We supply prosthetic components to orthopaedic workshops, which build them into their patients' legs.
Heavier patients who walk outdoors every day ask for a prosthetic foot with a built-in shock absorber, and we have none to offer.

1. Left foot, size 26, 2,000 a year.
2. Users up to 150 kg. Tests follow ISO 10328: two million load cycles, 50 N m of proof torque about the leg, and an ultimate load of 5,300 N on heel and toe in turn, 15° and 20° off the leg's line.
3. Under 3,000 N along the leg it shortens by at least 7 mm. Beyond that it must still hold the user up.
4. The leg can turn at least 8° either way over the planted foot, and returns by itself.
5. Both edges of the forefoot stay on uneven ground.
6. The top fits our receiver with four M8 set screws. This takes the standard four-sided adapter: 16.6 mm across its top, 10 mm high, flanks at 14°, on a dome of 25 mm radius.
7. At most 235 mm from bare sole to adapter top.
8. It fits our foot shell: 240 mm long inside, 77 mm wide at the ball, 63 mm at the heel. The heel stands 10 mm higher than the ball. The big toe is separate: the web is 8 mm wide and 18 mm deep, 20 mm inward of the midline.
9. At most 950 g without the shell.
10. It works in rain, sweat and grit, and is never lubricated.
11. The workshop can make the heel firmer or softer without taking the foot apart, and can renew worn parts with hand tools.
12. Production cost up to EUR 650. The maker is a composites and precision-parts shop. Its moulding tools open in two halves, with one slide at most, and one fitter assembles by hand.

## Design

## What 150 kg does to the foot

The user weighs 150 × 9.81 = 1,472 N. Standing on the toe, this acts 135 mm ahead of the shock unit's guide, a moment of 199 N m.

For the ultimate load I put 5,300 N 10 mm behind the toe tip, leaning 20°. It passes 85 mm from the guide of the shock unit (450 N m) and 148 mm from the rear of the ankle (784 N m). These two moments size the shaft and the leaves.

## Where the stroke goes, and what springs

| Choice | Taken | Alternative, and why it loses |
|---|---|---|
| Place of the shock unit | In front of the upright leaves, bolted to them at its back | On top of the leaves: they end 152 mm above the sole, and the unit is 134 mm long. That makes 286 mm against 235. |
| Foot spring | Three carbon leaves in a triangle, tied by an elastic sole | One leaf, 56 × 7.5 mm: 784 N m / 525 mm³ = 1,490 MPa, and the laminate breaks at 1,500, so nothing is in hand. At 9 mm it is 1.7 times as stiff. |
| Shock spring | One elastomer ring | Steel coil of 300 N/mm: 7.9 mm wire, four turns on 40 mm, two of them active. It needs 40 mm of height where the ring needs 24, and weighs 190 g, which takes the foot past 950 g. |
| Guide | Two dry wrapped bushes | Ball bushes for a 20 mm shaft carry about 1.4 kN and need a 32 mm bore. |

Cost also favours the ring. One moulding cushions, centres the twist and seals the top, where a coil needs a torsion spring and a gaiter beside it.

## A shaft that slides and turns

The bushes' centres are 55.5 mm apart. With the user on the toe each carries 199 / 0.0555 = 3.6 kN, or 18 MPa on the shorter one (20 × 10 mm).

The shaft is 19.96 mm across with a 12.5 mm bore, a section modulus of 660 mm³. The ultimate load bends it at 450,000 / 660 = 680 MPa. Ti-6Al-4V yields at 880; aluminium would fail. A step bends it at 370 MPa, and at 460 in its root; two million of these are to be tested. Adapter, dome and shaft are one piece, so no joint sits at the highest moment.

The ring has 1 mm of preload, about 600 N. I estimate 3,000 N at 8 mm and 2.5 N m per degree. It folds shut soon after 8 mm; at 15 mm the cap meets the housing's neck.

Six ears on a stop washer end the twist at 9°. Of the 50 N m, the ring takes 9 × 2.5 = 22 and the ears 28. That is 28,000 / 6 / 12.4 = 376 N per ear, on 2.0 × 6.5 mm: 29 MPa. At full stroke part of each ear has left the liner, and this rises to about 40 MPa; acetal yields at about 65. The acetal liner is pressed into grooves in the housing, which back it.

## Leaves that share the load

The forefoot leaf is 7.2 mm thick in the clamp, 7.5 in the ankle bend and 3.8 at the toe, because the moment falls toward the toe. The attachment leaf, 6 mm, nests behind and under it. The heel leaf tapers from 6 to 3.3 mm. At the ultimate load, with the heel wedge in, I estimate 1,200, 1,100 and 1,400 MPa, against 1,500.

A 2 mm slit, ending in a 4 mm hole, lets the two halves of the forefoot bend separately. The sole is slit with it.

Two M10 bolts clamp the upright leaves. At 30 N m each pulls 30 / (0.2 × 0.01) = 15 kN. A user on the toe asks 5.6 kN of the upper one. The ultimate load asks about 16, just over the preload; stainless class 70 yields at 26, and the order must still name it.

## The sole as a tie

The leaves' capped ends push outward into pockets of the sole, which is 2.7 mm too short for them and so stays taut. In a step it pulls about 1,600 N. A hook laps 4 mm over the heel cap. The mould forms it through a window in the sole, which leaves the one permitted slide for the toe pockets.

The unit leans back 5° on the bare sole. The shell's 10 mm heel, over the 142 mm between heel and ball contact, takes back 4°, and the receiver's screws trim the rest.

## Tuning the heel

A moulded wedge slides in from the side between the attachment and heel leaves and snaps over a bonded retainer. Without it the heel leaf prises on its two M6 screws: 1,472 × 93 / 8 / 2 = 8.6 kN each. They are therefore of class 10.9, good for about 13 kN as countersunk screws. Their fatigue life isn't shown; the leaf's change below brings the load to 1,472 × 81 / 20 / 2 = 3.0 kN.

## Materials and processes at 2,000 a year

| Pieces | Material | Process, and what it asks |
|---|---|---|
| Three leaves | Carbon/epoxy prepreg, intermediate modulus | Cured to final taper, then drilled, one slit; 1° draft, no face machined |
| Pyramid shaft | Ti-6Al-4V | Turned, milled, ground where it runs |
| Housing, cap | Aluminium 7075-T6 | Turned, milled, anodised; bar needs no forging die |
| Stop washer, stop screw | Aluminium 7075-T6 | Milled; turned and broached |
| Base spring | Polyester TPE, 63 Shore D | Moulded, one slide |
| Ring, plug, heel wedge | TPU | Moulded in two halves |
| Toe caps, heel cap, wedge retainer | PA6 | Moulded, bonded on |
| Stop liner | Acetal | Moulded, 0.5° draft |
| Sleeves | Stainless 420 | Turned, hardened |
| Clamp plate, rebound washer | Stainless 304, nitrile rubber | Laser-cut |
| Slip film | PET | Die-cut |

Bushes, vent membrane, M6 screws and M10 bolts with their washers are bought. There are no cables or hoses.

## Putting it together, and taking it apart

1. Press in the bushes, then the rebound washer and liner from below.
2. Bond the cap to the shaft, set the ring on the housing and lower the shaft through both.
3. Fit the stop washer. Its screw draws the ring's preload. Snap in the plug.
4. Screw the heel leaf to the attachment leaf. Stack the leaves on the M10 bolts and bolt them to the housing.
5. Slide the sole over the toes. A fixture draws its heel back over the cap. Slide in the wedge.

To change the ring, the workshop undoes the two M10 bolts, hooks out the plug and removes the stop screw. For worn bushes, stop liner or rebound washer it does the same, and moves the other parts to a spare housing with new ones pressed in.

## Check against the brief

| Need | Verdict |
|---|---|
| 1. Left, size 26, 2,000 a year | Side and size met: 235 mm for the 240 mm shell. The maker's hours for 2,000 are to be worked out |
| 2. 150 kg, ISO 10328 | Missed: with no wedge, the heel leaf and its screws can break at the ultimate load. To be tested once the leaf is changed, fatigue included |
| 3. 7 mm at 3,000 N | 8 mm estimated; to be tested. Hard stop at 15 mm |
| 4. 8° of twist | Met: 9° to the stop; return to be tested |
| 5. Uneven ground | To be tested |
| 6. Receiver | Met: 16.6 mm across the top, 10.1 high, flanks at 14°, dome radius 25 |
| 7. 235 mm | Met: 212 |
| 8. Shell | Met: 235 long, 73 and 59 wide, in 240, 77 and 63. The toe gap, 11 wide and 20 deep, clears the web's 8 and 18 |
| 9. 950 g | The pieces add up to about 845 g. Within the limit; to be weighed |
| 10. Weather, no lubrication | Ring, plug and membrane close the unit, and the bushes run dry; to be tested |
| 11. Tuning and service | Tuning missed so far: the softer setting is without the wedge, and needs the changed heel leaf. Ring, plug and membrane are renewed with hand tools. The bushes, the stop liner and the rebound washer behind it need a press, so the workshop gets them in a spare housing, which costs more than they do but goes on with hand tools. Missed for the sole, which needs the fixture: before release the workshop must get a hand-screwed clamp for it, still to be designed |
| 12. EUR 650 | Not costed: pieces, moulds and fitting must be priced before release. No mould has more than one slide, and one fitter is to assemble it, with a press and the sole's fixture. The single ring, bought bushes, bar stock and leaves cured to size serve it |

Weak spots, of which the first three stay open:

- The heel leaf has only 7% in hand at the ultimate load, with the wedge in, and that is an estimate. Its new thickness, below, has to settle this.
- With no wedge, the M6 screws depend on the leaf's contact rolling rearward as it flattens. I estimate 10.6 kN each at the ultimate load; this is the first thing to test. Without that roll it is 5,300 × 93 / 8 / 2 = 30.8 kN: they break, and the user falls. The leaf would break too, at 5,300 × 93 / (54 × 6² / 6) = 1,521 MPa. Before release the heel leaf must lie flat on the attachment leaf to 20 mm behind the screws, not 8, which makes it 5,300 × 81 / 20 / 2 = 10.7 kN with no roll. This firms the heel and shortens the wedge. By the same sum the leaf would still break further back with no wedge: 50 mm behind the screws, where it is 44 mm wide and 4.8 thick, it reaches 5,300 × 51 / (44 × 4.8² / 6) = 1,600 MPa. So its curve and thickness have to be worked out again, with the wedge and without. The model doesn't have this change yet: it still shows the leaf flat to 8 mm, with the longer wedge.
- Scatter, warmth and set may take 2.2 of the sole's 2.7 mm of stretch. That leaves 0.5; the set is to be tested.
- The hard stop bears on four small segments, 53 mm² in all: 5,300 / 53 = 100 MPa, where 7075-T6 yields at about 500.

design.py (build123d, millimetres) builds the pieces and their assembly, and ends with product, the parts list, where each made piece names the folder of its shop programs. Its other words: bodies: what moves as one, the first standing still; joins: how the copies of a body hold; joints: a tree, each at 0 in the pose drawn; after: joints that move first; holds_by: the pair that keeps a setting, or hand, or load; stops: copies that meet at the end of a range; loops: pins that close a linkage; springs: their two ends; order: each copy with the way it comes from, and how far; show: about six seconds of the product at work; along: threaded on before the wire is fixed; bends: pressed aside as the other moves; limbs: a latch, tab or flap that bends as part of its piece; carries: the load of its use; yearly: how many are made in a year; spec: the ratings, loads, sizes and flows of such a product; turn: leaves its place by turning; drives: what moves each axis; tools: tool points with their payload. Part 1 of 2:

FILE: design.py
"""Left prosthetic foot, size 26: three carbon leaves on a base spring, under a shock and torsion unit."""
import math
from functools import cache

from build123d import *


# Shock unit. Heights run along its bore, from the lower end of the housing.
UNIT_AT, LEAN = (66.5, 77), 5  # it leans back while the bare foot lies flat
WORKING_STROKE, STROKE, TWIST = 8, 15, 9  # the ring folds shut soon after the working stroke; the hard stop behind it lies at STROKE

# Housing
TUBE_D, FLANGE_D = 34.5, 58
FLANGE_UNDER, FLANGE_RIM, FLANGE_TOP, FLANGE_BEVEL, FLANGE_EDGE, FLANGE_FILLET = 78, 80.5, 85, 3.5, 0.7, 5
FLAT_X = 20.5  # from the bore to the flat that the leaves are bolted to
BLOCK_CORNER, BLOCK_R = (-16.8, 13), 4  # centre and radius of the rear block's corners; its width
BLOCK_BLEND = [(17, 0), (20.5, 0.08), (25, 0.45), (30, 1)]  # height, and how far the tube has grown into the block
NECK_D, NECK_TOP = 31, 95  # carries the upper bush inside the ring, and stops the cap
WAIST_D = 21  # bore between the bushes; the bolts end 1.2 short of the shaft, and their threads strip at twice the ultimate load
RELIEF_D, RELIEF_AT, RELIEF_SPAN, RELIEF_FROM, RELIEF_TO = 20, 4.6, 100, 38, 76  # thins the wall between the bushes, away from the bolts
HOLLOW_R, HOLLOW_FLOOR, WELL_D, WELL_AT, WELL_FLOOR = 21.8, 80.5, 6, (-14.5, 11.8), 34  # a groove round the neck and two wells in the block, for lightness
CHAMBER_TOP = 25.5  # room for the stop washer's stroke
BOLT_D, BOLT_L, BOLT_HOLE, BOLT_HEIGHTS = 10, 25, 10.5, (65, 41)
LEAD_IN, SMALL_LEAD_IN = 0.5, 0.3

# Steel-backed bushes with a PTFE lining, for an H7 housing and a ground f7 shaft. They run dry, at 18 MPa under the toe load
SHAFT_BORE, SHAFT_PLAY, BUSH_OD, BUSH_LEAD, BUSH_JOINT = 20, 0.04, 22, 0.6, 0.26
UPPER_BUSH_L, LOWER_BUSH_L = 15, 10
UPPER_BUSH_TOP = NECK_TOP - 1.5  # sunk, to clear the shaft's root at full stroke

# Pyramid and dome: the standard four-sided modular adapter, for a receiver with four M8 set screws
PYRAMID_TOP, PYRAMID_AF, PYRAMID_FLANK, PYRAMID_FOOT_R = 134.3, 16.6, 14, 2
PYRAMID_D, PYRAMID_RIM, PYRAMID_NECK_D, PYRAMID_NECK = 19.6, 131.5, 16.2, 126
PYRAMID_CENTRE_D = 6  # centre hole in its top, on which the shaft is ground
DOME_R, DOME_CENTRE, DOME_D, DOME_UNDER = 25, 100.5, 41, 114
COLLAR_AF, COLLAR_R, COLLAR_PLAY, COLLAR_UNDER = 27, 6, 0.1, 111.5  # square collar that drives the cap
# The shaft is Ti-6Al-4V, which yields at 880 MPa. A step of the heaviest wearer bends it at 370 MPa, and at 460 in its root
SHAFT_D, SHAFT_ROOT_R = SHAFT_BORE - SHAFT_PLAY, 3
SHAFT_HOLE_D, SHAFT_HOLE_L, SHAFT_THREAD_L = 12.5, 82, 17  # the tap drill runs on, for lightness, and ends short of the root

# Cap: radius, height and rounding of each corner of its outside
CAP_UNDER, CAP_CEILING, CAP_STOP, CAP_STOP_R = 105, 107, NECK_TOP + STROKE, 17
CAP_OUTSIDE = [(27.3, CAP_UNDER, 0.4), (27.3, 107.2, 1.5), (23.8, 110.2, 4), (21.3, DOME_UNDER, 0.6)]

# Ring, of polyurethane at 90 Shore A for the heaviest wearer. Its bowed wall is stiff in twist and folds outward under load:
# 2.5 N m a degree, so that a step's 15 to 22 N m stay off the stop; 600 N of preload, 600 N/mm at first, and 3,000 N at the working stroke
# Radius and height of its outside, from the flange to the cap
RING_OUTSIDE = [(27.2, FLANGE_TOP), (29.7, 92.6), (30.5, 93.4), (30.7, 94.6), (30.4, 95.9), (29.5, 96.8), (26, CAP_UNDER)]
RING_SEAT, FLANGE_RECESS_R, CAP_RECESS_R, RECESS_EDGE_R = 83, 27, 24, 1  # its recesses, whose edges are rounded where it bulges over them
RING_PRELOAD = 1  # it is this much higher than its room, which is more than it sets in use
RING_FOOT_R, RING_KNEE, RING_HEAD_R = 22.9, (22.7, 97), 19.8  # its bore narrows upward all the way, so that the core draws
LUGS, LUG_W, LUG_H, LUG_SPAN, LUG_TAPER, LUG_PLAY = 20, 3.6, 2.5, 4, 3, 0.1  # on each face; they match the pockets at every quarter turn
LOWER_LUG_R, UPPER_LUG_R = 24.75, 21.65
RING_BOSS_D, RING_BOSS_AT = 6, 25
RING_NOTCHES = [(180, 6, 3.6), (256, 2.4, 2)]  # angle, width, height
RING_NOTCH_R = 26.6

# Extension and twist stop: the stop washer's six ears run between the flanks of a plastic liner, under a rubber washer.
# At the proof torque the ring takes 22 N m and the flanks the other 28, at 30 MPa
REBOUND_T, REBOUND_SQUEEZE, REBOUND_BORE = 1.5, 0.2, SHAFT_BORE + 0.2
STOP_D, STOP_T, STOP_HOLE, STOP_PLAY = 20.6, 6.5, 14.5, 0.15
EARS, EAR_TIP, EAR_SPAN, EAR_R, EAR_ROOT_R = 6, 13.9, 7.5, 0.5, 1.1  # an ear's flanks are radial, EAR_SPAN degrees to each side of its middle
GROOVE_SPAN, GROOVE_R, LAND_R = EAR_SPAN + TWIST, 2.6, 0.5
LINER_WALL, LINER_FLOOR, LINER_H, LINER_DRAFT, LINER_GRIP, LINER_LEAD = 1.3, 1, 20.7, 0.5, 0.05, 0.3  # pressed in, so that the housing backs its flanks
LINER_TOP = CHAMBER_TOP - REBOUND_T + REBOUND_SQUEEZE
STOP_TOP = LINER_TOP - LINER_FLOOR
CHAMBER_WALL = LINER_WALL - LINER_GRIP
CHAMBER_D = STOP_D + 2 * (STOP_PLAY + CHAMBER_WALL)
# A hexagon on the shaft's end drives the washer. It lies wholly below the lower bush, which runs on an unbroken journal
HEX_AF, HEX_R, HEX_DEPTH, HEX_PLAY = 17, 2.2, 3.7, 0.06
SHAFT_END, JOURNAL_END = STOP_TOP - HEX_DEPTH, STOP_TOP + 0.2
STOP_SCREW_D, STOP_PITCH, STOP_SCREW_L, STOP_HEAD_D, STOP_HEAD_H, STOP_KEY = 14, 1.5, 14, 17.5, 1.5, 8  # hollow, and drawn to 10 N m
STOP_RELIEF_D, STOP_RELIEF_L, STOP_TIP = 11.8, 3, 1

# Bottom plug: it keeps the liner in and grit out; the stroke breathes through a membrane over its vent
# Of polyurethane at 60 Shore D, it goes in by hand, and comes out on a hook through the vent when the ring is changed
PLUG_D, PLUG_H, PLUG_WALL, PLUG_BEAD, PLUG_BEAD_AT, PLUG_BEAD_W, PLUG_VENT = 31, 3.4, 1.1, 0.35, 2, 1.6, 3
MEMBRANE_D, MEMBRANE_T = 10, 0.2

# Carbon leaves. A run is a list of straights (length, 0) and bends (radius, angle).
# Laminate: intermediate-modulus carbon in toughened epoxy, about 115 GPa and 1,500 MPa in bending. A twill at 45 degrees lies on each face, and under it
# the unidirectional plies of LAY_UP, mirrored about the middle, where they drop off for the tapers: three fifths along the leaf, a tenth or more each other way.
# At the ultimate load, 5,300 N on toe or heel, the forefoot leaf works at 1,200 MPa, the attachment leaf at 1,100 and the heel leaf at 1,400 with its wedge in; with no wedge the heel leaf can break
WOVEN_PLY, CORE_PLY = 0.2, 0.15
LAY_UP = [0, 0, 0, 0, 45, 0, 0, -45, 0, 90, 0, 90, 0, 0, 0, 45, -45, 0, 90, 0, 0, 0, 45, -45]
LEAF_W, LEAF_DRAFT, MIDFOOT_W = 56, 1, 54  # widest in the ankle bend, from where the mould's draft narrows them
LEAF_TOP, LEAF_CORNER_R, LEAF_EDGE_R, LEAF_GAP = 77.8, 6, 0.5, 0.5
LEAF_HOLE = 10.1  # fitted to the bolts, which line the leaves up
FOREFOOT_T, ANKLE_T, INSTEP_T, TOE_T, ATTACHMENT_T = 7.2, 7.5, 7, 3.8, 6
UPRIGHT_L, MIDFOOT_L, FOREFOOT_L = 53.3, 70.5, 125
ANKLE_RUN = [(UPRIGHT_L, 0), (55, -23), (28.3, 86), (100, 9.5)]  # middle of the gap between the two upright leaves
ANKLE_AT = 59  # degrees into the tightest bend
TOE_RUN = [(27, 20.5), (6, 0)]  # inside the toe pockets
FOREFOOT_THICKNESS = [FOREFOOT_T] * 2 + [ANKLE_T] * 2 + [INSTEP_T] + [TOE_T] * 3
SLIT_W, SLIT_L, SLIT_ROOT_D = 2, 76, 4  # back from the toe bend to a drilled root
TIP_Y, TIP_W, TIP_R, TIP_L, TIP_DRAFT = 13, 14.5, 5, 14, 1  # the two tips narrow to fit their pockets
TIP_CROTCH, TIP_SHOULDER = 26, 50  # back from the toe bend, where their inner and their outer edges begin to
END_R = 3
HEEL_RUN = [(22, 0), (115, 5), (115, 9), (115, 14.5), (20, 0), (60, -8), (13, 0)]
HEEL_THICKNESS = [6, 6, 5.9, 5.3, 4.4, 3.7, 3.3, 3.3]
HEEL_W, HEEL_R, HEEL_TAPER, HEEL_DRAFT = 43, 8, (18, 52), 1
SCREW_D, SCREW_L, SCREW_HOLE, SCREW_Y, SCREW_FROM_END, SCREW_SUNK = 6, 12, 6.6, 12.5, 14, 0.2
SLEEVE_FLANGE_D, SLEEVE_CROWN_D, SLEEVE_RIM, SLEEVE_FLANGE_T = 18.5, 10, 0.8, 2.4
SLEEVE_D, SLEEVE_L, SLEEVE_PLAY = 9, 5.7, 0.1
SLIP_FILM_L = 45
PLATE_W, PLATE_L, PLATE_R = 29, 48, 5  # steel between the leaves, as wide as the housing's flat, so that nothing in the clamp creeps
WASHER_D, WASHER_T = 20, 2

# Caps on the leaves' ends
CAP_WALL, CAP_CLEAR, CAP_DRAFT, POCKET_PLAY, POCKET_DRAFT = 1.3, 0.5, 1, 0.1, 0.5
GLUE_GAP = 0.4  # across a leaf's end, inside its cap
# The pockets are this much too short, so the leaves stretch the base spring by 2.7, with about 650 N. Scatter, warmth and set take 0.6, 0.6 and 1 of that at worst.
# As the tie between toe and heel it pulls with 1,600 N in a step, which the caps' whole noses pass on at 7 to 9 MPa
TOE_PRELOAD, HEEL_PRELOAD = 0.3, 2.4
TOE_CAP_L, TOE_CAP_NOSE, TOE_CAP_T, TOE_CAP_SLOPE = 22, 2.4, 2, 15
HEEL_CAP_L, HEEL_CAP_NOSE, HEEL_CAP_T, HEEL_CAP_SLOPE = 12, 2.7, 2.5, 5

ANKLE_RANGE, HEEL_RANGE, HEEL_LEAF_RANGE, TOE_RANGE, TOE_LEAF_RANGE = (-3, 20), (0, 2.5), (0, 5.5), (0, 4), (0, 2.5)
TOE_PIVOT, HEEL_ROOT, TOE_LEAF_ROOT, TOE_ROOT = (195, 13.5), 14, 56, (155, 2.5)
USER_KG, GRAMS, PROOF_TWIST = 150, 845, 50

# Heel wedge and its retainer, from the middle of the retainer's bonded face
RETAINER_AT = 7.3  # degrees into the last bend of the ankle run
RETAINER_HOOK = [(-3.5, 0), (3.5, 0), (3.5, -0.9), (-0.9, -1.5), (-0.9, -2.8), (1.8, -2.8), (1.8, -3.9), (-3.5, -4.7)]
RETAINER_W, WEDGE_W = 30, 38
DETENT_H, DETENT_W, DETENT_RAMP = 0.5, 0.5, 2  # the wedge slides along the hook from the side, and a ramped lip snaps past each end of it
HOOK_PULL = 4  # both draw from their moulds this many degrees off the bonded face
WEDGE_BACK = [(-5.4, 0.3), (-2.6, -6.2), (-1.5, -14.3)]
WEDGE_TIP, WEDGE_EDGE_R = 30.5, 0.8

# Base spring, in the foot's own frame
SOLE_LINE = [(-2, 2.4), (4, 0.8), (10, 0.15), (18, 0), (27, 0.7), (44, 3.4), (60, 5.8), (75, 6.9), (90, 6.2), (99, 5.1), (109, 3.2), (118, 2.7),
             (128, 1.5), (144, 0.15), (160, 0), (173, 0.15), (186, 0.8), (207, 3.4), (224, 6.9), (238, 11.3)]
DECK_LINE = [(-2, 7.4), (10, 7), (22, 6.7), (31, 7), (43, 8.5), (56, 10.7), (72, 12.5), (86, 11.7), (98, 10.4), (115, 8.5), (132, 6.4), (144, 5.3),
             (158, 4.8), (162, 5.1), (166, 6.5), (171, 7.7), (178, 8), (194, 9.2), (211, 11.7), (223, 14.5), (238, 18.3)]
# Its plan, as corners with their radii: inner side, big toe, sandal gap, small toes, outer side
BASE_PLAN = [(0, -27.2, 18), (38, -29.7, 150), (132, -27.3, 90), (192, -43, 95), (235, -38.5, 3.5), (235.5, -27.8, 3.5), (215, -26, 4.5), (215, -15, 4.5),
             (235, -11.8, 3.5), (235, 4, 12), (205, 33, 50), (135, 27, 150), (38, 29.7, 150), (0, 27.2, 18)]
SOLE_EDGE_R, DECK_EDGE_R, DRAFT = 2.5, 1.2, 1.5
BASE_SLIT_W, BASE_SLIT_FROM = 3.5, 150
# Heel cup, level by level: height, rear end, half width, corner radius
CUP_LEVELS = [(2, 2.9, 27, 17), (6, 3.1, 26.8, 17), (9.5, 3.5, 26.6, 17), (12.5, 4.4, 26.2, 16.5), (15, 6.4, 25.4, 16), (16.8, 10, 24.1, 14.5), (18, 15, 22.3, 13), (18.9, 20, 19.7, 11)]
CUP_TOP_LINE = [(-2, 19.2), (17, 18.8), (27, 16.8), (35, 15.9), (45, 15.4), (66, 15.2), (73, 14.4), (82, 11.7), (88, 10)]
CUP_ROOF_END, CUP_INSIDE_W, CUP_CORNER_R, CUP_SEAT_L = 19, 45.5, 9, 8  # the leaf's end lies on a seat
CUP_HOOK_W, CUP_HOOK_LAP, CUP_LEAD_IN = 20, 4, 0.8  # a hook laps over the heel cap, so the base spring is stretched under 4% to put it on
# Its mould opens this many degrees off upright. The heel pocket's end wall and the cap's nose lean by as much,
# so the wall stays whole behind the hook's window, and its pull holds the cap down on the seat
BASE_PULL = 5.5
CUP_FLOOR_LINE = [(15, 4.3), (27, 4.9), (44, 7.6), (60, 10.4), (72, 13.2)]
RIBS, RIB_W, RIB_PITCH, RIB_FROM = 3, 2.5, 9.5, 26
# Toe hood: plan corners at the sole's level, and its side outline
HOOD_PLAN = [(160, -28.6, 1), (192, -30, 60), (212.5, -26.5, 13), (212.5, 24.5, 14), (190, 28.2, 60), (160, 27, 1)]
HOOD_SIDE = [(163, 3.5, 0), (175.5, 11.5, 8), (180, 23.3, 2), (216, 20.3, 0), (216, 7, 0), (190, 4, 0)]
HOOD_DRAFT, HOOD_EDGE_R, HOOD_FOOT_R, CUP_EDGE_R = 9, 2.2, 1, 0.8

ON_FLOOR = (Align.CENTER, Align.CENTER, Align.MIN)
HANGING = (Align.CENTER, Align.CENTER, Align.MAX)


def advance(at, size, turn):
    """The station at the end of one straight or bend."""
    if not turn:
        return at * Pos(size, 0)
    radius = math.copysign(size, turn)
    return at * Pos(0, radius) * Rot(0, 0, turn) * Pos(0, -radius)


def stations(start, run):
    """A station at each end of each straight and bend: x along the run, y to its left."""
    found = [start]
    for size, turn in run:
        found.append(advance(found[-1], size, turn))
    return found


def upright(station):
    """A station of the side outline as a place in space, with y across the foot."""
    return Location((station.position.X, 0, station.position.Y), (0, -station.orientation.Z, 0))


def leaf_side(start, run, near, far):
    """Side outline of a leaf: its two faces lie near and far to the left of the run, station by station."""
    marks = stations(start, run)
    with BuildSketch() as side:
        with BuildLine():
            for offsets in (near, far):
                for (size, turn), a, b, u, v in zip(run, marks, marks[1:], offsets, offsets[1:]):
                    first, last = (a * Pos(0, u)).position, (b * Pos(0, v)).position
                    if turn:
                        ThreePointArc(first, (advance(a, size, turn / 2) * Pos(0, (u + v) / 2)).position, last)
                    else:
                        Line(first, last)
            for k in (0, -1):
                Line((marks[k] * Pos(0, near[k])).position, (marks[k] * Pos(0, far[k])).position)
        make_face()
    return side.sketch


def rounded(corners):
    """A face inside corners (x, y, radius)."""
    with BuildSketch() as face:
        Polygon(*[c[:2] for c in corners], align=None)
        for x, y, radius in corners:
            if radius:
                fillet(face.vertices().sort_by_distance((x, y))[0], radius)
    return face.sketch.face()


def fair(points):
    """A fair curve through points that doesn't overshoot them."""
    rates = [(b[1] - a[1]) / (b[0] - a[0]) for a, b in zip(points, points[1:])]
    slopes = [rates[0], *(2 * p * q / (p + q) if p * q > 0 else 0 for p, q in zip(rates, rates[1:])), rates[-1]]
    return Edge.make_spline([Vector(p) for p in points], [Vector(1, s) for s in slopes], parameters=[p[0] for p in points], scale=False)


def between(lower, upper):
    """The side outline between two fair curves."""
    return Face(Wire([fair(lower), Edge.make_line(lower[-1], upper[-1]), fair(upper), Edge.make_line(upper[0], lower[0])]))


def across(side, width):
    """A side outline drawn out across the foot."""
    return Solid.extrude(Plane.XZ.offset(-width / 2) * side.face(), (0, -width, 0))


# The two long leaves have their origin between them, in the ankle bend
CLAMP_TOP = Pos(-FLAT_X - FOREFOOT_T - LEAF_GAP / 2, LEAF_TOP) * Rot(0, 0, -90)
ANKLE = advance(stations(CLAMP_TOP, ANKLE_RUN)[2], ANKLE_RUN[2][0], ANKLE_AT)
SEAM_TOP = ANKLE.inverse() * CLAMP_TOP
FOREFOOT_RUN = [*ANKLE_RUN, (FOREFOOT_L, 0), *TOE_RUN]
ATTACHMENT_RUN = [*ANKLE_RUN, (MIDFOOT_L, 0)]
ATTACHMENT_UNDER = -LEAF_GAP / 2 - ATTACHMENT_T
ATTACHMENT_END = stations(SEAM_TOP, ATTACHMENT_RUN)[-1]
MIDFOOT = ATTACHMENT_END * Pos(-SCREW_FROM_END, ATTACHMENT_UNDER)
TOE_BEND = stations(SEAM_TOP, FOREFOOT_RUN)[-3]
SLIT = TOE_BEND * Pos(0, LEAF_GAP / 2 + TOE_T) * Rot(0, 0, -math.degrees(math.atan2(INSTEP_T - TOE_T, FOREFOOT_L)))  # on the tapered top face
TOE = stations(SEAM_TOP, FOREFOOT_RUN)[-1] * Pos(0, LEAF_GAP / 2 + TOE_T)
RETAINER = advance(stations(SEAM_TOP, ANKLE_RUN)[-2], ANKLE_RUN[-1][0], RETAINER_AT) * Pos(0, ATTACHMENT_UNDER)
CLAMP_BACK = FLAT_X + FOREFOOT_T + LEAF_GAP + ATTACHMENT_T
# Stations in the heel spring's frame
HEEL_START = Pos(SCREW_FROM_END, 0) * Rot(0, 0, 180)
HEEL_END = stations(HEEL_START, HEEL_RUN)[-1]
HEEL_END_W = HEEL_W + 2 * HEEL_END.position.Y * math.tan(math.radians(HEEL_DRAFT))
# Each cap's frame lies in its top face, over the leaf's end, with x pointing into the pocket
TOE_CAP = upright(TOE * Pos(0, TOE_CAP_T) * Rot(0, 0, -TOE_CAP_SLOPE))
HEEL_CAP = upright(HEEL_END * Rot(0, 0, 180) * Pos(0, HEEL_CAP_T) * Rot(0, 0, HEEL_CAP_SLOPE)) * Rot(0, 0, 180)
# Places in the foot
UNIT = upright(Pos(*UNIT_AT) * Rot(0, 0, LEAN))
LEAVES = UNIT * upright(ANKLE)
HEEL = LEAVES * upright(MIDFOOT)
HEEL_WALL = Pos((HEEL * HEEL_CAP * Pos(HEEL_CAP_NOSE - HEEL_PRELOAD, 0, 0)).position) * Rot(0, BASE_PULL, 0)


def lug_ring(radius, width):
    """The lugs of one face of the ring, or their pockets."""
    with BuildSketch() as lugs:
        for k in range(LUGS):
            SlotArc(Edge.make_circle(radius, start_angle=-LUG_SPAN / 2, end_angle=LUG_SPAN / 2).rotate(Axis.Z, (k + 0.5) * 360 / LUGS), width)
    return lugs.sketch


def lug_pockets(radius):
    """The pockets for one face's lugs, down from z = 0, with a lead-in."""
    with BuildPart() as pockets:
        extrude(lug_ring(radius, LUG_W + LUG_PLAY), -LUG_H)
        extrude(Pos(0, 0, -SMALL_LEAD_IN) * lug_ring(radius, LUG_W + LUG_PLAY), SMALL_LEAD_IN, taper=-45)
    return pockets.part


def sector(radius, span):
    """A sector of a circle, span degrees to each side of x."""
    with BuildSketch() as face:
        with BuildLine():
            arc = CenterArc((0, 0), radius, -span, 2 * span)
            Polyline(arc @ 1, (0, 0), arc @ 0)
        make_face()
    return face.sketch


def lobes(span, play=0, wall=0):
    """A hub with its ears: the stop washer's outline, or with a wider span and play the liner's inside, which a wall grows toward the housing's grooves."""
    hub_r, tip_r, grown = STOP_D / 2 + play + wall, EAR_TIP + play + wall, wall / CHAMBER_WALL
    on_flank = lambda r, side, k: Vector(r, 0).rotate(Axis.Z, k * 360 / EARS + side * (span + math.degrees(math.asin(wall / r))))
    with BuildSketch() as outline:
        with BuildLine():
            for k in range(EARS):
                Line(on_flank(hub_r, -1, k), on_flank(tip_r, -1, k))
                RadiusArc(on_flank(tip_r, -1, k), on_flank(tip_r, 1, k), -tip_r)
                Line(on_flank(tip_r, 1, k), on_flank(hub_r, 1, k))
                RadiusArc(on_flank(hub_r, 1, k), on_flank(hub_r, -1, k + 1), -hub_r)
        make_face()
        for at, radius in ((tip_r, EAR_R + grown * (GROOVE_R - EAR_R)), (hub_r, EAR_ROOT_R + grown * (LAND_R - EAR_ROOT_R))):
            fillet(outline.vertices().filter_by(lambda v: abs(math.hypot(v.X, v.Y) - at) < 0.001), radius)
    return outline.sketch


def hexagon(more=0):
    """The shaft's end, or with play its seat in the stop washer; a corner lies under each ear."""
    with BuildSketch() as outline:
        RegularPolygon((HEX_AF + more) / 2, EARS, major_radius=False)
        fillet(outline.vertices(), HEX_R + more / 2)
    return outline.sketch


def block_section(grown):
    """Section of the housing: the round tube at 0, tube and rear block at 1."""
    tube_r, (x, y) = TUBE_D / 2, BLOCK_CORNER
    side = math.atan2(y, x) - math.acos((tube_r - BLOCK_R) / math.hypot(x, y))
    corner_r = tube_r + grown * (BLOCK_R - tube_r)
    on_tube = lambda a: Vector(math.cos(a), math.sin(a)) * tube_r
    on_corner = lambda a, s: Vector(x, s * y) * grown + Vector(math.cos(a), s * math.sin(a)) * corner_r
    if not grown:
        turns = [-side, side, side + 0.01, math.pi - 0.005, math.pi + 0.005, math.tau - side - 0.01, math.tau - side]
        return Face(Wire([Edge.make_three_point_arc(on_tube(a), on_tube((a + b) / 2), on_tube(b)) for a, b in zip(turns, turns[1:])]))
    half = (side + math.pi) / 2
    return Face(Wire([
        Edge.make_three_point_arc(on_tube(-side), on_tube(0), on_tube(side)), Edge.make_line(on_tube(side), on_corner(side, 1)),
        Edge.make_three_point_arc(on_corner(side, 1), on_corner(half, 1), on_corner(math.pi, 1)), Edge.make_line(on_corner(math.pi, 1), on_corner(math.pi, -1)),
        Edge.make_three_point_arc(on_corner(math.pi, -1), on_corner(half, -1), on_corner(side, -1)), Edge.make_line(on_corner(side, -1), on_tube(-side))]))


def housing_bore():
    """Radius and height of the bore's three stretches, from the bottom up."""
    seat, bead = PLUG_D / 2, PLUG_BEAD + POCKET_PLAY / 2
    bush, waist = BUSH_OD / 2, WAIST_D / 2
    lower_seat, upper_seat = CHAMBER_TOP + LOWER_BUSH_L, UPPER_BUSH_TOP - UPPER_BUSH_L
    plug_seat = [(seat + LEAD_IN, 0), (seat, LEAD_IN), (seat, PLUG_BEAD_AT - PLUG_BEAD_W / 2), (seat + bead, PLUG_BEAD_AT - PLUG_BEAD_W / 2),
                 (seat + bead, PLUG_BEAD_AT + PLUG_BEAD_W / 2), (seat, PLUG_BEAD_AT + PLUG_BEAD_W / 2)]
    chamber = [(seat, PLUG_H), (CHAMBER_D / 2, PLUG_H), (CHAMBER_D / 2, CHAMBER_TOP), (bush + LEAD_IN, CHAMBER_TOP), (bush, CHAMBER_TOP + 2 * LEAD_IN)]
    guide = [(bush, lower_seat - LEAD_IN), (waist, lower_seat + 1.5), (waist, upper_seat - 1), (bush, upper_seat + LEAD_IN), (bush, NECK_TOP - 2 * LEAD_IN),
             (bush + LEAD_IN, NECK_TOP)]
    return plug_seat, chamber, guide


def housing_flange():
    """Radius and height of the turned flange and neck, from the blank that the block is milled from up."""
    rim, blank = FLANGE_D / 2, math.hypot(*BLOCK_CORNER) + BLOCK_R + 0.5
    return [(blank, FLANGE_RIM - (rim - blank) * (FLANGE_RIM - FLANGE_UNDER) / FLANGE_BEVEL), (rim, FLANGE_RIM), (rim, FLANGE_TOP - FLANGE_EDGE), (rim - FLANGE_EDGE, FLANGE_TOP),
            (NECK_D / 2, FLANGE_TOP), (NECK_D / 2, NECK_TOP - LEAD_IN), (NECK_D / 2 - LEAD_IN, NECK_TOP)]


@cache
def housing_body():
    """Tube and rear block, with the fillet that runs out under the flange."""
    with BuildPart() as body:
        extrude(block_section(0), BLOCK_BLEND[0][0])
        loft([Pos(0, 0, z) * block_section(grown) for z, grown in BLOCK_BLEND])
        with BuildPart() as top:
            extrude(Pos(0, 0, BLOCK_BLEND[-1][0]) * block_section(1), FLANGE_UNDER - BLOCK_BLEND[-1][0])
            with Locations((0, 0, FLANGE_UNDER)):
                Cylinder(FLANGE_D, NECK_TOP, align=ON_FLOOR)
            fillet(top.faces().filter_by(Plane.XY).sort_by(Axis.Z)[1].inner_wires()[0].edges(), FLANGE_FILLET)
    return body.part


def make_housing():
    blank_r, end_r = housing_flange()[0][0], TUBE_D / 2 - LEAD_IN
    with BuildPart() as housing:
        with BuildSketch(Plane.XZ):
            Polygon(*sum(housing_bore(), [])[::-1], (end_r, 0), (blank_r, blank_r - end_r), *housing_flange(), align=None)
        revolve(axis=Axis.Z)
        add(housing_body(), mode=Mode.INTERSECT)
        with Locations((-FLAT_X, 0, FLANGE_UNDER)):
            Box(FLANGE_D, FLANGE_D, FLANGE_UNDER, align=(Align.MAX, Align.CENTER, Align.MAX), mode=Mode.SUBTRACT)
        with BuildSketch(Plane.XY.offset(RING_SEAT)):  # the ring's recess and lug pockets
            Circle(FLANGE_RECESS_R)
            Circle(NECK_D / 2, mode=Mode.SUBTRACT)
        extrude(amount=FLANGE_TOP - RING_SEAT, mode=Mode.SUBTRACT)
        fillet(housing.faces().filter_by(Plane.XY).filter_by_position(Axis.Z, FLANGE_TOP, FLANGE_TOP + 0.01)[0].inner_wires()[0].edges(), RECESS_EDGE_R)
        add(Pos(0, 0, RING_SEAT) * lug_pockets(LOWER_LUG_R), mode=Mode.SUBTRACT)
        with BuildSketch(Plane.XY.offset(HOLLOW_FLOOR)):
            Circle(HOLLOW_R)
            Circle(NECK_D / 2, mode=Mode.SUBTRACT)
        extrude(amount=RING_SEAT - HOLLOW_FLOOR, mode=Mode.SUBTRACT)
        with Locations(*[(WELL_AT[0], s * WELL_AT[1], WELL_FLOOR) for s in (-1, 1)]):
            Cylinder(WELL_D / 2, HOLLOW_FLOOR - WELL_FLOOR, align=ON_FLOOR, mode=Mode.SUBTRACT)
        extrude(lobes(GROOVE_SPAN, STOP_PLAY, CHAMBER_WALL), CHAMBER_TOP, mode=Mode.SUBTRACT)  # grooves that end the twist
        with BuildSketch(Plane.XY.offset(RELIEF_FROM)):
            add(sector(RELIEF_AT + RELIEF_D / 2, RELIEF_SPAN))
            with PolarLocations(RELIEF_AT, 2, -RELIEF_SPAN, 4 * RELIEF_SPAN):
                Circle(RELIEF_D / 2)
        extrude(amount=RELIEF_TO - RELIEF_FROM, mode=Mode.SUBTRACT)
        with Locations(*[Pos(-FLAT_X, 0, z) * Rot(0, -90, 0) for z in BOLT_HEIGHTS]):  # M10, tapped through into the bore
            CounterSinkHole(BOLT_D / 2, BOLT_HOLE / 2, FLAT_X, counter_sink_angle=90)
    return housing.part


def dome_height(radius):
    return DOME_CENTRE + math.sqrt(DOME_R**2 - radius**2)


def pyramid_flank():
    """Half width and height where a flank runs into its foot radius, and where that ends on the dome."""
    flank = math.radians(PYRAMID_FLANK)
    foot = dome_height(PYRAMID_NECK_D / 2)
    z = foot + PYRAMID_FOOT_R * (1 + math.sin(flank))
    half = PYRAMID_AF / 2 - (PYRAMID_TOP - z) * math.tan(flank)
    return (half, z), (half + PYRAMID_FOOT_R * math.cos(flank), foot)


def pyramid_blank():
    """Radius and height of the turned head that the four flanks are milled from, from the top down."""
    r, neck_r = PYRAMID_D / 2, PYRAMID_NECK_D / 2
    return [(r - LEAD_IN, PYRAMID_TOP), (r, PYRAMID_TOP - LEAD_IN), (r, PYRAMID_RIM), (neck_r, PYRAMID_NECK), (neck_r, dome_height(neck_r))]


def collar_outline(more):
    with BuildSketch() as outline:
        RectangleRounded(COLLAR_AF + more, COLLAR_AF + more, COLLAR_R + more / 2)
    return outline.sketch


def make_pyramid_shaft():
    neck_r, dome_r, shaft_r, centre_r = PYRAMID_NECK_D / 2, DOME_D / 2, SHAFT_D / 2, PYRAMID_CENTRE_D / 2
    flank_end, foot_end = pyramid_flank()
    with BuildPart() as shaft:
        with BuildSketch(Plane.XZ):
            with BuildLine():
                Polyline(*pyramid_blank()[::-1], (centre_r, PYRAMID_TOP), (0, PYRAMID_TOP - centre_r * math.sqrt(3)), (0, JOURNAL_END), (shaft_r - SMALL_LEAD_IN, JOURNAL_END),
                         (shaft_r, JOURNAL_END + 2 * LEAD_IN), (shaft_r, DOME_UNDER), (dome_r, DOME_UNDER), (dome_r, dome_height(dome_r)))
                RadiusArc((dome_r, dome_height(dome_r)), (neck_r, dome_height(neck_r)), -DOME_R)
            make_face()
        revolve(axis=Axis.Z)
        with BuildSketch(Plane.XY.offset(COLLAR_UNDER)):
            add(collar_outline(-COLLAR_PLAY))
        extrude(amount=DOME_UNDER - COLLAR_UNDER)
        under_collar = shaft.faces().filter_by(Plane.XY).filter_by_position(Axis.Z, COLLAR_UNDER - 0.01, COLLAR_UNDER + 0.01)[0]
        fillet(under_collar.inner_wires()[0].edges(), SHAFT_ROOT_R)
        with BuildSketch() as flank:
            with BuildLine():
                Polyline(foot_end, (dome_r, foot_end[1]), (dome_r, PYRAMID_TOP), (PYRAMID_AF / 2, PYRAMID_TOP), flank_end)
                RadiusArc(flank_end, foot_end, -PYRAMID_FOOT_R)
            make_face()
        with PolarLocations(0, 4):
            add(across(flank.sketch_local, DOME_D), mode=Mode.SUBTRACT)
        extrude(Pos(0, 0, SHAFT_END) * hexagon(), JOURNAL_END - SHAFT_END)
        chamfer(shaft.faces().sort_by(Axis.Z)[0].edges(), SMALL_LEAD_IN)
        with Locations((0, 0, SHAFT_END)):  # thread for the stop screw
            Cylinder(STOP_SCREW_D / 2, SHAFT_THREAD_L, align=ON_FLOOR, mode=Mode.SUBTRACT)
            Cylinder(SHAFT_HOLE_D / 2, SHAFT_HOLE_L, align=ON_FLOOR, mode=Mode.SUBTRACT)
    return shaft.part


def cap_section():
    return rounded([(0, CAP_STOP, 0), (CAP_STOP_R, CAP_STOP, 0), (CAP_STOP_R, CAP_CEILING, 0), (CAP_RECESS_R, CAP_CEILING, 0), (CAP_RECESS_R, CAP_UNDER, RECESS_EDGE_R),
                    *CAP_OUTSIDE, (0, DOME_UNDER, 0)])


def make_cap():
    with BuildPart() as cap:
        with BuildSketch(Plane.XZ):
            add(cap_section())
        revolve(axis=Axis.Z)
        with BuildSketch(Plane.XY.offset(CAP_STOP)):  # square seat, bonded on the collar
            add(collar_outline(0))
        extrude(amount=DOME_UNDER - CAP_STOP, mode=Mode.SUBTRACT)
        chamfer(cap.faces().sort_by(Axis.Z)[-1].inner_wires()[0].edges(), LEAD_IN)
        add(Pos(0, 0, CAP_CEILING) * Rot(180, 0, 0) * lug_pockets(UPPER_LUG_R), mode=Mode.SUBTRACT)
    return cap.part


def make_ring():
    foot, top = RING_SEAT - RING_PRELOAD / 2, CAP_CEILING + RING_PRELOAD / 2
    foot_r, head_r = FLANGE_RECESS_R - LUG_PLAY, CAP_RECESS_R - LUG_PLAY
    with BuildPart() as ring:
        with BuildSketch(Plane.XZ):
            Polygon((0, foot), (foot_r - LUG_PLAY, foot), (foot_r, FLANGE_TOP - RECESS_EDGE_R), *RING_OUTSIDE, (head_r + RECESS_EDGE_R, CAP_UNDER),
                    (head_r, CAP_UNDER + RECESS_EDGE_R), (head_r - LUG_PLAY, top), (0, top), align=None)
        revolve(axis=Axis.Z)
        with Locations((-RING_BOSS_AT, 0, CAP_UNDER)):  # blind boss at the rear
            Cone(RING_BOSS_D / 2 + 0.2, RING_BOSS_D / 2, 6, align=HANGING)
        with BuildSketch(Plane.XZ):
            add(rounded([(0, foot, 0), (RING_FOOT_R, foot, 0), (*RING_KNEE, 10), (RING_HEAD_R + LUG_PLAY, CAP_UNDER, 4), (RING_HEAD_R, top, 0), (0, top, 0)]))
        revolve(axis=Axis.Z, mode=Mode.SUBTRACT)
        extrude(Pos(0, 0, foot) * Rot(180, 0, 0) * lug_ring(LOWER_LUG_R, LUG_W), LUG_H - LUG_PLAY, taper=LUG_TAPER)
        extrude(Pos(0, 0, top) * lug_ring(UPPER_LUG_R, LUG_W), LUG_H - LUG_PLAY, taper=LUG_TAPER)
        for angle, width, height in RING_NOTCHES:  # notches in its lower rim
            with BuildSketch(Plane(Rot(0, 0, angle) * Plane.YZ.offset(RING_NOTCH_R).location)) as notch:
                with Locations((0, foot)):
                    Trapezoid(width + 0.8, FLANGE_TOP + height - foot, 80, align=(Align.CENTER, Align.MIN))
                fillet(notch.vertices().group_by(Axis.Y)[-1], width / 5)
            extrude(amount=6, mode=Mode.SUBTRACT)
    return ring.part


def wrapped_bush(length):
    """Strip rolled to a bush, down from z = 0, with both mouths chamfered; its joint lies to the side, where it bears least."""
    with BuildPart() as bush:
        Cylinder(BUSH_OD / 2, length, align=HANGING)
        chamfer(bush.edges().filter_by(GeomType.CIRCLE), BUSH_LEAD, BUSH_LEAD * math.tan(math.radians(20)), reference=bush.faces().filter_by(GeomType.CYLINDER)[0])
        Hole(SHAFT_BORE / 2)
        chamfer(bush.edges().filter_by(GeomType.CIRCLE).sort_by(SortBy.RADIUS)[:2], SMALL_LEAD_IN)
        Box(BUSH_JOINT, BUSH_OD, 2 * length, align=(Align.CENTER, Align.MAX, Align.CENTER), mode=Mode.SUBTRACT)
    return bush.part


def make_upper_bush():
    return wrapped_bush(UPPER_BUSH_L)


def make_lower_bush():
    return wrapped_bush(LOWER_BUSH_L)


def make_rebound_washer():
    with BuildPart() as washer:
        extrude(lobes(GROOVE_SPAN, STOP_PLAY, CHAMBER_WALL - POCKET_PLAY), REBOUND_T)
        Hole(REBOUND_BORE / 2)
    return washer.part


def make_stop_liner():
    """A cup, mouth down. Its flanks end the twist, and the ears turn on its floor, so that they rub neither metal nor rubber."""
    depth = LINER_H - LINER_FLOOR
    mouth = depth * math.tan(math.radians(LINER_DRAFT))
    with BuildPart() as liner:
        extrude(Pos(0, 0, LINER_H) * Rot(180, 0, 0) * lobes(GROOVE_SPAN, STOP_PLAY, LINER_WALL), LINER_H, taper=LINER_DRAFT)
        chamfer(liner.faces().sort_by(Axis.Z)[-1].edges(), LINER_LEAD)
        extrude(offset(lobes(GROOVE_SPAN, STOP_PLAY), mouth, mode=Mode.PRIVATE), depth, taper=LINER_DRAFT, mode=Mode.SUBTRACT)
        chamfer(liner.faces().sort_by(Axis.Z)[0].inner_wires()[0].edges(), LINER_LEAD)
        Hole(REBOUND_BORE / 2)
    return liner.part


def sunk_head_d(thread):
    """Head of an ISO 10642 screw."""
    return 2.24 * thread


def make_stop_washer():
    with BuildPart() as washer:
        extrude(lobes(EAR_SPAN), -STOP_T)
        extrude(hexagon(HEX_PLAY), -HEX_DEPTH, mode=Mode.SUBTRACT)
        chamfer(washer.faces().sort_by(Axis.Z)[-1].inner_wires()[0].edges(), SMALL_LEAD_IN)
        with Locations(Pos(0, 0, -STOP_T) * Rot(180, 0, 0)):
            CounterBoreHole(STOP_HOLE / 2, (STOP_HEAD_D + LEAD_IN) / 2, STOP_HEAD_H)
    return washer.part


def stop_screw_section():
    """Radius and height of the screw's outside, from its tip up; the head bears at 0."""
    r, relief_r, head_r = STOP_SCREW_D / 2, STOP_RELIEF_D / 2, STOP_HEAD_D / 2
    return [(r - STOP_TIP, -STOP_SCREW_L), (r, STOP_TIP - STOP_SCREW_L), (r, -STOP_RELIEF_L), (relief_r, -STOP_RELIEF_L), (relief_r, 0), (head_r, 0), (head_r, STOP_HEAD_H)]


def make_stop_screw():
    with BuildPart() as screw:
        with BuildSketch(Plane.XZ):
            Polygon((0, -STOP_SCREW_L), *stop_screw_section(), (0, STOP_HEAD_H), align=None)
        revolve(axis=Axis.Z)
        with BuildSketch():
            RegularPolygon(STOP_KEY / 2, 6, major_radius=False)
        extrude(amount=STOP_SCREW_L, both=True, mode=Mode.SUBTRACT)
    return screw.part


def make_plug():
    r, half = (PLUG_D - POCKET_PLAY) / 2, PLUG_BEAD_W / 2
    with BuildPart() as plug:
        with BuildSketch(Plane.XZ):
            Polygon((PLUG_VENT / 2, 0), (r, 0), (r, PLUG_BEAD_AT - half), (PLUG_D / 2 + PLUG_BEAD, PLUG_BEAD_AT - half + 0.1), (PLUG_D / 2 + PLUG_BEAD, PLUG_BEAD_AT - 0.2),
                    (r, PLUG_BEAD_AT + half), (r - 0.2, PLUG_H), (r - PLUG_WALL, PLUG_H), (r - PLUG_WALL - 0.1, PLUG_WALL), (PLUG_VENT / 2, PLUG_WALL), align=None)
        revolve(axis=Axis.Z)
    return plug.part


def make_vent_membrane():
    with BuildPart() as membrane:
        Cylinder(MEMBRANE_D / 2, MEMBRANE_T, align=ON_FLOOR)
    return membrane.part


def forefoot_side():
    return leaf_side(SEAM_TOP, FOREFOOT_RUN, [LEAF_GAP / 2] * len(FOREFOOT_THICKNESS), [LEAF_GAP / 2 + t for t in FOREFOOT_THICKNESS])


def attachment_side():
    count = len(ATTACHMENT_RUN) + 1
    return leaf_side(SEAM_TOP, ATTACHMENT_RUN, [-LEAF_GAP / 2] * count, [ATTACHMENT_UNDER] * count)


def heel_side():
    return leaf_side(HEEL_START, HEEL_RUN, [0] * len(HEEL_THICKNESS), HEEL_THICKNESS)


def forefoot_tips():
    """What the mould leaves of the forefoot leaf, about the start of its toe bend: the shoulders, the two drafted tips, and all behind them."""
    inner, outer = TIP_Y - TIP_W / 2, TIP_Y + TIP_W / 2
    half = [(TIP_L - 2 * TIP_SHOULDER, MIDFOOT_W - outer, 0), (-TIP_L, outer, 40), (50, outer, 0), (50, inner, 0), (-TIP_L, inner, 8)]
    with BuildPart() as kept:
        extrude(rounded([*[(x, -y, r) for x, y, r in half], (-TIP_CROTCH, 0, 2.5), *half[::-1]]), 20, taper=TIP_DRAFT)
        with Locations((-1.5 * TIP_SHOULDER, 0)):
            Box(300, 300, 400, align=(Align.MAX, Align.CENTER, Align.CENTER))
    return kept.part


def face_edges(leaf):
    """The long edges of a leaf's two faces, from which a rounding runs on round its ends."""
    faces = leaf.faces().filter_by(lambda f: abs(f.normal_at().Y) < 1e-6)
    return [edge for edge in (leaf.faces() - faces).edges() if edge in faces.edges() and abs((edge % 0.5).Y) < 0.5 and edge.length > ANKLE_T + 1]


def heel_plan():
    """The heel leaf's plan about its screws."""
    half = [(SCREW_FROM_END, MIDFOOT_W / 2, END_R), (-HEEL_TAPER[0], MIDFOOT_W / 2, 100), (-HEEL_TAPER[1], HEEL_W / 2, 100), (-200, HEEL_W / 2, 0)]
    return rounded([*half, *[(x, -y, r) for x, y, r in half[::-1]]])


def drafted_strip(side):
    """A long leaf between the two drafted walls of its mould, with the corners of its upright end rounded."""
    lean = math.tan(math.radians(LEAF_DRAFT))
    with BuildPart() as strip:
        with BuildSketch(Plane.YZ):
            Polygon(*[(s * (LEAF_W / 2 - z * lean), z) for s, z in ((1, -20), (1, 120), (-1, 120), (-1, -20))], align=None)
        extrude(amount=200, both=True)
        add(across(side, 2 * LEAF_W), mode=Mode.INTERSECT)
        fillet(strip.faces().sort_by(Axis.X)[0].edges().sort_by(SortBy.LENGTH)[:2], LEAF_CORNER_R)
    return strip.part


def cured_forefoot():
    toe = upright(TOE)
    with BuildPart() as leaf:
        add(drafted_strip(forefoot_side()))
        add(upright(TOE_BEND) * forefoot_tips(), mode=Mode.INTERSECT)
        fillet(leaf.faces().sort_by(toe.x_axis)[-2:].edges().sort_by(SortBy.LENGTH)[:4], TIP_R)
        fillet(face_edges(leaf), LEAF_EDGE_R)
    return leaf.part


def make_forefoot_spring():
    with BuildPart() as leaf:
        add(cured_forefoot())
        with BuildSketch(Plane(upright(SLIT))):
            with Locations((-SLIT_L, 0)):
                Rectangle(SLIT_L, SLIT_W, align=(Align.MIN, Align.CENTER))
                Circle(SLIT_ROOT_D / 2)
        extrude(amount=2 * FOREFOOT_T, both=True, mode=Mode.SUBTRACT)
        with Locations(*[upright(SEAM_TOP) * Pos(LEAF_TOP - z, 0) for z in BOLT_HEIGHTS]):
            Hole(LEAF_HOLE / 2, 2 * FOREFOOT_T)
    return leaf.part


def cured_attachment():
    with BuildPart() as leaf:
        add(drafted_strip(attachment_side()))
        fillet(leaf.faces().sort_by(Axis.X)[-1].edges().sort_by(SortBy.LENGTH)[:2], END_R)
        fillet(face_edges(leaf), LEAF_EDGE_R)
    return leaf.part


def make_attachment_spring():
    with BuildPart() as leaf:
        add(cured_attachment())
        with Locations(*[upright(SEAM_TOP) * Pos(LEAF_TOP - z, 0) for z in BOLT_HEIGHTS]):
            Hole(LEAF_HOLE / 2, 2 * ATTACHMENT_T)
        with Locations(*[upright(ATTACHMENT_END) * Pos(-SCREW_FROM_END, y, -LEAF_GAP / 2) for y in (-SCREW_Y, SCREW_Y)]):
            CounterSinkHole(SCREW_HOLE / 2, sunk_head_d(SCREW_D) / 2 + SCREW_SUNK, 2 * ATTACHMENT_T, counter_sink_angle=90)
    return leaf.part


def cured_heel():
    with BuildPart() as leaf:
        extrude(Rot(180, 0, 0) * heel_plan(), 50, taper=HEEL_DRAFT)
        add(across(heel_side(), 2 * LEAF_W), mode=Mode.INTERSECT)
        fillet(leaf.faces().sort_by(Axis.X)[0].edges().sort_by(SortBy.LENGTH)[:2], HEEL_R)
        fillet(face_edges(leaf), LEAF_EDGE_R)
    return leaf.part


def make_heel_spring():
    with BuildPart() as leaf:
        add(cured_heel())
        with GridLocations(0, 2 * SCREW_Y, 1, 2):
            Hole(SLEEVE_D / 2)
    return leaf.part


def make_slip_film():
    with BuildPart() as film:
        with BuildSketch():
            RectangleRounded(SLIP_FILM_L, MIDFOOT_W, END_R)
        extrude(amount=LEAF_GAP)
    return film.part


def make_plate():
    with BuildPart() as plate:
        with BuildSketch():
            RectangleRounded(PLATE_L, PLATE_W, PLATE_R)
            with GridLocations(BOLT_HEIGHTS[0] - BOLT_HEIGHTS[1], 0, 2, 1):
                Circle(BOLT_HOLE / 2, mode=Mode.SUBTRACT)
        extrude(amount=LEAF_GAP)
    return plate.part


def sleeve_section():
    """Radius and height of the sleeve's outside, from its crown up; the flange bears at 0."""
    r = (SLEEVE_D - SLEEVE_PLAY) / 2
    return [(SLEEVE_CROWN_D / 2, -SLEEVE_FLANGE_T), (SLEEVE_FLANGE_D / 2, -SLEEVE_RIM), (SLEEVE_FLANGE_D / 2, 0), (r, 0), (r, SLEEVE_L - 0.4), (r - 0.4, SLEEVE_L)]


def make_sleeve():
    with BuildPart() as sleeve:
        with BuildSketch(Plane.XZ):
            Polygon((SCREW_D / 2, -SLEEVE_FLANGE_T), *sleeve_section(), (SCREW_D / 2, SLEEVE_L), align=None)
        revolve(axis=Axis.Z)
    return sleeve.part


def end_plan(length, width, radius):
    """A leaf's rounded end at x = 0, reaching back along -x."""
    return rounded([(-length, -width / 2, 0), (0, -width / 2, radius), (0, width / 2, radius), (-length, width / 2, 0)])


def make_toe_cap():
    """It fills the pocket above the leaf's tip, and its lip reaches down the tip's edges."""
    into, count = (TOE_CAP * Pos(0, TIP_Y, 0)).inverse(), len(FOREFOOT_THICKNESS)
    room = upright(TOE) * Pos(0, TIP_Y, -20) * end_plan(2 * TOE_CAP_L, TIP_W + GLUE_GAP, TIP_R)
    leaf = across(forefoot_side(), 2 * LEAF_W) & Solid.extrude(room, upright(TOE).z_axis.direction * 40)
    below = leaf_side(SEAM_TOP, [*FOREFOOT_RUN[:-1], (TIP_L, 0)], [-10] * count, [LEAF_GAP / 2 + CAP_CLEAR] * count)
    with BuildPart() as cap:
        extrude(Pos(TOE_CAP_NOSE, 0) * end_plan(TOE_CAP_L + TOE_CAP_NOSE, TIP_W + 2 * CAP_WALL, TIP_R + CAP_WALL), 8, dir=(0, 0, -1), taper=CAP_DRAFT)
        add([into * leaf, into * across(below, 2 * LEAF_W)], mode=Mode.SUBTRACT)
    return cap.part


def heel_cap_room():
    """The leaf's end and all below the cap's lip, in the cap's frame."""
    with BuildPart() as room:
        extrude(Rot(0, 0, 180) * end_plan(2 * HEEL_W, HEEL_END_W + GLUE_GAP, HEEL_R), HEEL_THICKNESS[-1])
        with Locations((0, 0, CAP_CLEAR)):
            Box(200, 200, 50, align=HANGING)
    return HEEL_CAP.inverse() * heel_floor() * room.part


def make_heel_cap():
    lean = math.tan(math.radians(BASE_PULL) - math.asin((HEEL * HEEL_CAP).x_axis.direction.Z))
    draft = math.tan(math.radians(CAP_DRAFT))
    with BuildPart() as cap:
        loft([Pos(HEEL_CAP_NOSE + depth * lean, 0, -depth) * end_plan(HEEL_CAP_L + HEEL_CAP_NOSE + depth * lean, HEEL_END_W + 2 * (CAP_WALL + depth * draft), HEEL_R + CAP_WALL)
              for depth in (0, 8)])
        add(heel_cap_room(), mode=Mode.SUBTRACT)
    return cap.part


def heel_floor():
    """The underside of the heel leaf's end, in that leaf's frame."""
    return upright(HEEL_END * Pos(0, HEEL_THICKNESS[-1]) * Rot(0, 0, 180))

def toe_pockets():
    """The room for each capped tip, between the cap's top and the leaf's underside; it widens toward its mouth."""
    length, radius = 48, TIP_R + CAP_WALL
    half, end = (TIP_W + POCKET_PLAY) / 2 + CAP_WALL, TOE_CAP_NOSE - TOE_PRELOAD
    mouth = half + length * math.tan(math.radians(POCKET_DRAFT))
    with BuildPart() as rooms:
        for y in (-TIP_Y, TIP_Y):
            extrude(LEAVES * TOE_CAP * Pos(0, y, 0) * rounded([(-length, -mouth, 0), (end, -half, radius), (end, half, radius), (-length, mouth, 0)]), -25)
        with Locations(LEAVES * upright(TOE) * Pos(0, 0, -TOE_T)):
            Box(200, 200, 50, align=HANGING, mode=Mode.SUBTRACT)
    return rooms.part


def heel_window():
    """Up through the sole, flush with the pocket's end wall, to the underside of the hook and its lead-in."""
    rise, flat = 3, HEEL_CAP_NOSE - HEEL_PRELOAD - CUP_HOOK_LAP + CUP_LEAD_IN
    with BuildPart() as window:
        with BuildSketch(Plane(HEEL_WALL * Pos(rise * math.tan(math.radians(DRAFT)), 0, rise) * Rot(180, 0, 0))):
            Rectangle(CUP_HOOK_LAP + CUP_LEAD_IN / 2, CUP_HOOK_W, align=(Align.MIN, Align.CENTER))
        extrude(amount=20, taper=-DRAFT)
        add(HEEL * HEEL_CAP * across(rounded([(-20, -30, 0), (20, -30, 0), (20, 0, 0), (flat, 0, 0), (-20, 20 + flat, 0)]), 2 * CUP_HOOK_W), mode=Mode.INTERSECT)
    return window.part


def heel_pocket():
    """The heel cap's room, open upward on both sides of the hook."""
    plan = HEEL_WALL * Rot(0, 0, 180) * end_plan(2 * HEEL_CAP_L, HEEL_END_W + 2 * (CAP_WALL + POCKET_PLAY), HEEL_R + CAP_WALL)
    with BuildPart() as room:
        extrude(plan, 10, taper=-CAP_DRAFT)
        extrude(plan, -8, taper=CAP_DRAFT)
        with Locations(HEEL * heel_floor()):
            Box(200, 200, 50, align=HANGING, mode=Mode.SUBTRACT)
        with BuildSketch(Plane(HEEL * HEEL_CAP)):
            Rectangle(60, CUP_HOOK_W)
        extrude(amount=12, taper=DRAFT, mode=Mode.SUBTRACT)
        add(heel_window())
    return room.part


def heel_cup():
    """The dome behind the heel and the two walls that run forward from it."""
    front = CUP_TOP_LINE[-1][0] + 2
    with BuildPart() as cup:
        loft([Pos(0, 0, z) * rounded([(front, half, 0), (rear, half, r), (rear, -half, r), (front, -half, 0)]) for z, rear, half, r in CUP_LEVELS])
        add(across(between([(x, z + 3) for x, z in SOLE_LINE if x < 95], CUP_TOP_LINE), 2 * LEAF_W), mode=Mode.INTERSECT)
        extrude(Pos(CUP_ROOF_END, 0) * Rot(0, 0, 180) * end_plan(front, CUP_INSIDE_W - 0.6, CUP_CORNER_R), 25, taper=-DRAFT, mode=Mode.SUBTRACT)
        crests = cup.faces().filter_by(GeomType.EXTRUSION).filter_by(lambda f: abs(f.center().Y) > CUP_CORNER_R)
        fillet(crests.edges().filter_by(lambda e: e.length > 30), CUP_EDGE_R)
    return cup.part


def heel_floor_recess():
    """Thins the floor under the heel leaf to an even wall, between three ribs."""
    start, end = CUP_FLOOR_LINE[0][0], CUP_FLOOR_LINE[-1][0]
    with BuildPart() as recess:
        with BuildSketch():
            with GridLocations(0, RIB_PITCH, 1, RIBS + 1):
                with Locations((RIB_FROM, 0)):
                    RectangleRounded(end - RIB_FROM, RIB_PITCH - RIB_W, 2.5, align=(Align.MIN, Align.CENTER))
        extrude(amount=20, taper=-DRAFT)
        add(across(between(CUP_FLOOR_LINE, [(start, 18), (end, 18)]), 2 * LEAF_W), mode=Mode.INTERSECT)
    return recess.part


def toe_hood():
    with BuildPart() as hood:
        extrude(rounded(HOOD_PLAN), 25, taper=HOOD_DRAFT)
        add(across(rounded(HOOD_SIDE), 2 * LEAF_W), mode=Mode.INTERSECT)
        roof = hood.faces().filter_by(GeomType.PLANE).sort_by(Axis.Z)[-1]
        fillet(roof.edges().sort_by(Axis.X)[1:], HOOD_EDGE_R)
    return hood.part


@cache
def make_base_spring():
    wide = 120
    with BuildPart() as base:
        extrude(rounded(BASE_PLAN), 25, taper=DRAFT)
        add(across(between(SOLE_LINE, DECK_LINE), wide), mode=Mode.INTERSECT)
        sole, deck = base.faces().sort_by(SortBy.AREA)[-2:].sort_by(Axis.Z)
        fillet(sole.edges(), SOLE_EDGE_R)
        fillet(base.faces().sort_by(SortBy.AREA)[-1].edges(), DECK_EDGE_R)
        for hump, radius in ((heel_cup(), CUP_EDGE_R), (toe_hood(), HOOD_FOOT_R)):
            before = base.part
            add(hump)
            fillet(new_edges(before, hump, combined=base.part), radius)
        with Locations(HEEL * heel_floor()):
            Box(CUP_SEAT_L, CUP_INSIDE_W + 1, 3, align=(Align.MIN, Align.CENTER, Align.MAX))
        add([toe_pockets(), heel_pocket(), heel_floor_recess()], mode=Mode.SUBTRACT)
        with BuildSketch(Plane.XY.offset(-1)):
            with Locations((BASE_SLIT_FROM, 0)):
                SlotOverall(100, BASE_SLIT_W - 0.4, align=(Align.MIN, Align.CENTER))
        extrude(amount=26, taper=-1, mode=Mode.SUBTRACT)
    return base.part


def narrowing(width, length):
    """A plan that narrows by the draft along x from x = -6, drawn out both ways."""
    lean = (length + 6) * math.tan(math.radians(DRAFT))
    return Solid.extrude(Pos(0, 0, -30) * rounded([(-6, -width / 2, 0), (length, lean - width / 2, 0), (length, width / 2 - lean, 0), (-6, width / 2, 0)]), (0, 0, 60))


def make_retainer():
    with BuildPart() as retainer:
        add(across(rounded([(x, z, 0) for x, z in RETAINER_HOOK]), 2 * RETAINER_W))
        add(narrowing(RETAINER_W, 10), mode=Mode.INTERSECT)
    return retainer.part


def wedge_side():
    """The gap between attachment spring and heel spring, from the wedge's hollow back to its tip."""
    into = RETAINER.inverse()
    top, waist, foot = WEDGE_BACK
    with BuildSketch() as side:
        with BuildLine():
            ThreePointArc(top, waist, foot)
            Polyline(foot, (WEDGE_TIP, foot[1]), (WEDGE_TIP, 3), (top[0], 3), top)
        make_face()
        add([into * attachment_side(), into * MIDFOOT * Pos(0, POCKET_PLAY / 2) * heel_side()], mode=Mode.SUBTRACT)
    return side.sketch.faces().sort_by(SortBy.AREA)[-1]


def wedge_recess():
    """The retainer's hook with play, right across the wedge and open to the rear, less the two lips that keep the wedge centred."""
    hook = [(x + POCKET_PLAY, z + up * POCKET_PLAY) for (x, z), up in zip(RETAINER_HOOK[2:-1], (-1, -1, 1, 1, 0))]
    floor = Plane(Vector(hook[-1][0], 0, hook[-1][1]), (0, 1, 0), Vector(hook[-1][0] - RETAINER_HOOK[-1][0], 0, hook[-1][1] - RETAINER_HOOK[-1][1]))
    back, inner = (floor.location * Pos(0, 0, -10)).position, RETAINER_W / 2 + POCKET_PLAY
    lip = [(inner, 0), (inner + DETENT_H, DETENT_H), (inner + DETENT_H + DETENT_W, DETENT_H), (inner + DETENT_H + DETENT_W + DETENT_RAMP, 0)]
    with BuildPart() as recess:
        add(across(rounded([(x, z, 0) for x, z in [(back.X, 2), (hook[0][0], 2), *hook, (back.X, back.Z)]]), 2 * WEDGE_W))
        with BuildSketch(floor.offset(0.5)):
            Polygon(*lip[::-1], align=None)
            mirror(about=Plane.YZ)
        extrude(amount=-12, mode=Mode.SUBTRACT)
    return recess.part


def make_wedge():
    with BuildPart() as wedge:
        add(across(wedge_side(), 2 * WEDGE_W))
        add(narrowing(WEDGE_W, WEDGE_TIP + 5), mode=Mode.INTERSECT)
        flanks = wedge.faces().sort_by(Axis.Y)
        fillet([edge for flank in (flanks[0], flanks[-1]) for edge in flank.edges().sort_by(Axis.X)[1:]], WEDGE_EDGE_R)
        add(wedge_recess(), mode=Mode.SUBTRACT)
    return wedge.part


def make_bolt():
    """ISO 4017 M10."""
    with BuildPart() as bolt:
        with BuildSketch():
            RegularPolygon(8, 6, major_radius=False)
        extrude(amount=6.4)
        with BuildSketch(Plane.XZ):
            Polygon((0, 0), (8, 0), (9.4, 0.5), (9.4, 5.6), (7.8, 6.4), (0, 6.4), align=None)
        revolve(axis=Axis.Z, mode=Mode.INTERSECT)
        Cylinder(BOLT_D / 2, BOLT_L, align=HANGING)
        chamfer(bolt.faces().sort_by(Axis.Z)[0].edges(), 0.6)
    return bolt.part


def make_washer():
    """ISO 7089 M10."""
    with BuildPart() as washer:
        Cylinder(WASHER_D / 2, WASHER_T, align=ON_FLOOR)
        Hole(BOLT_HOLE / 2)
    return washer.part
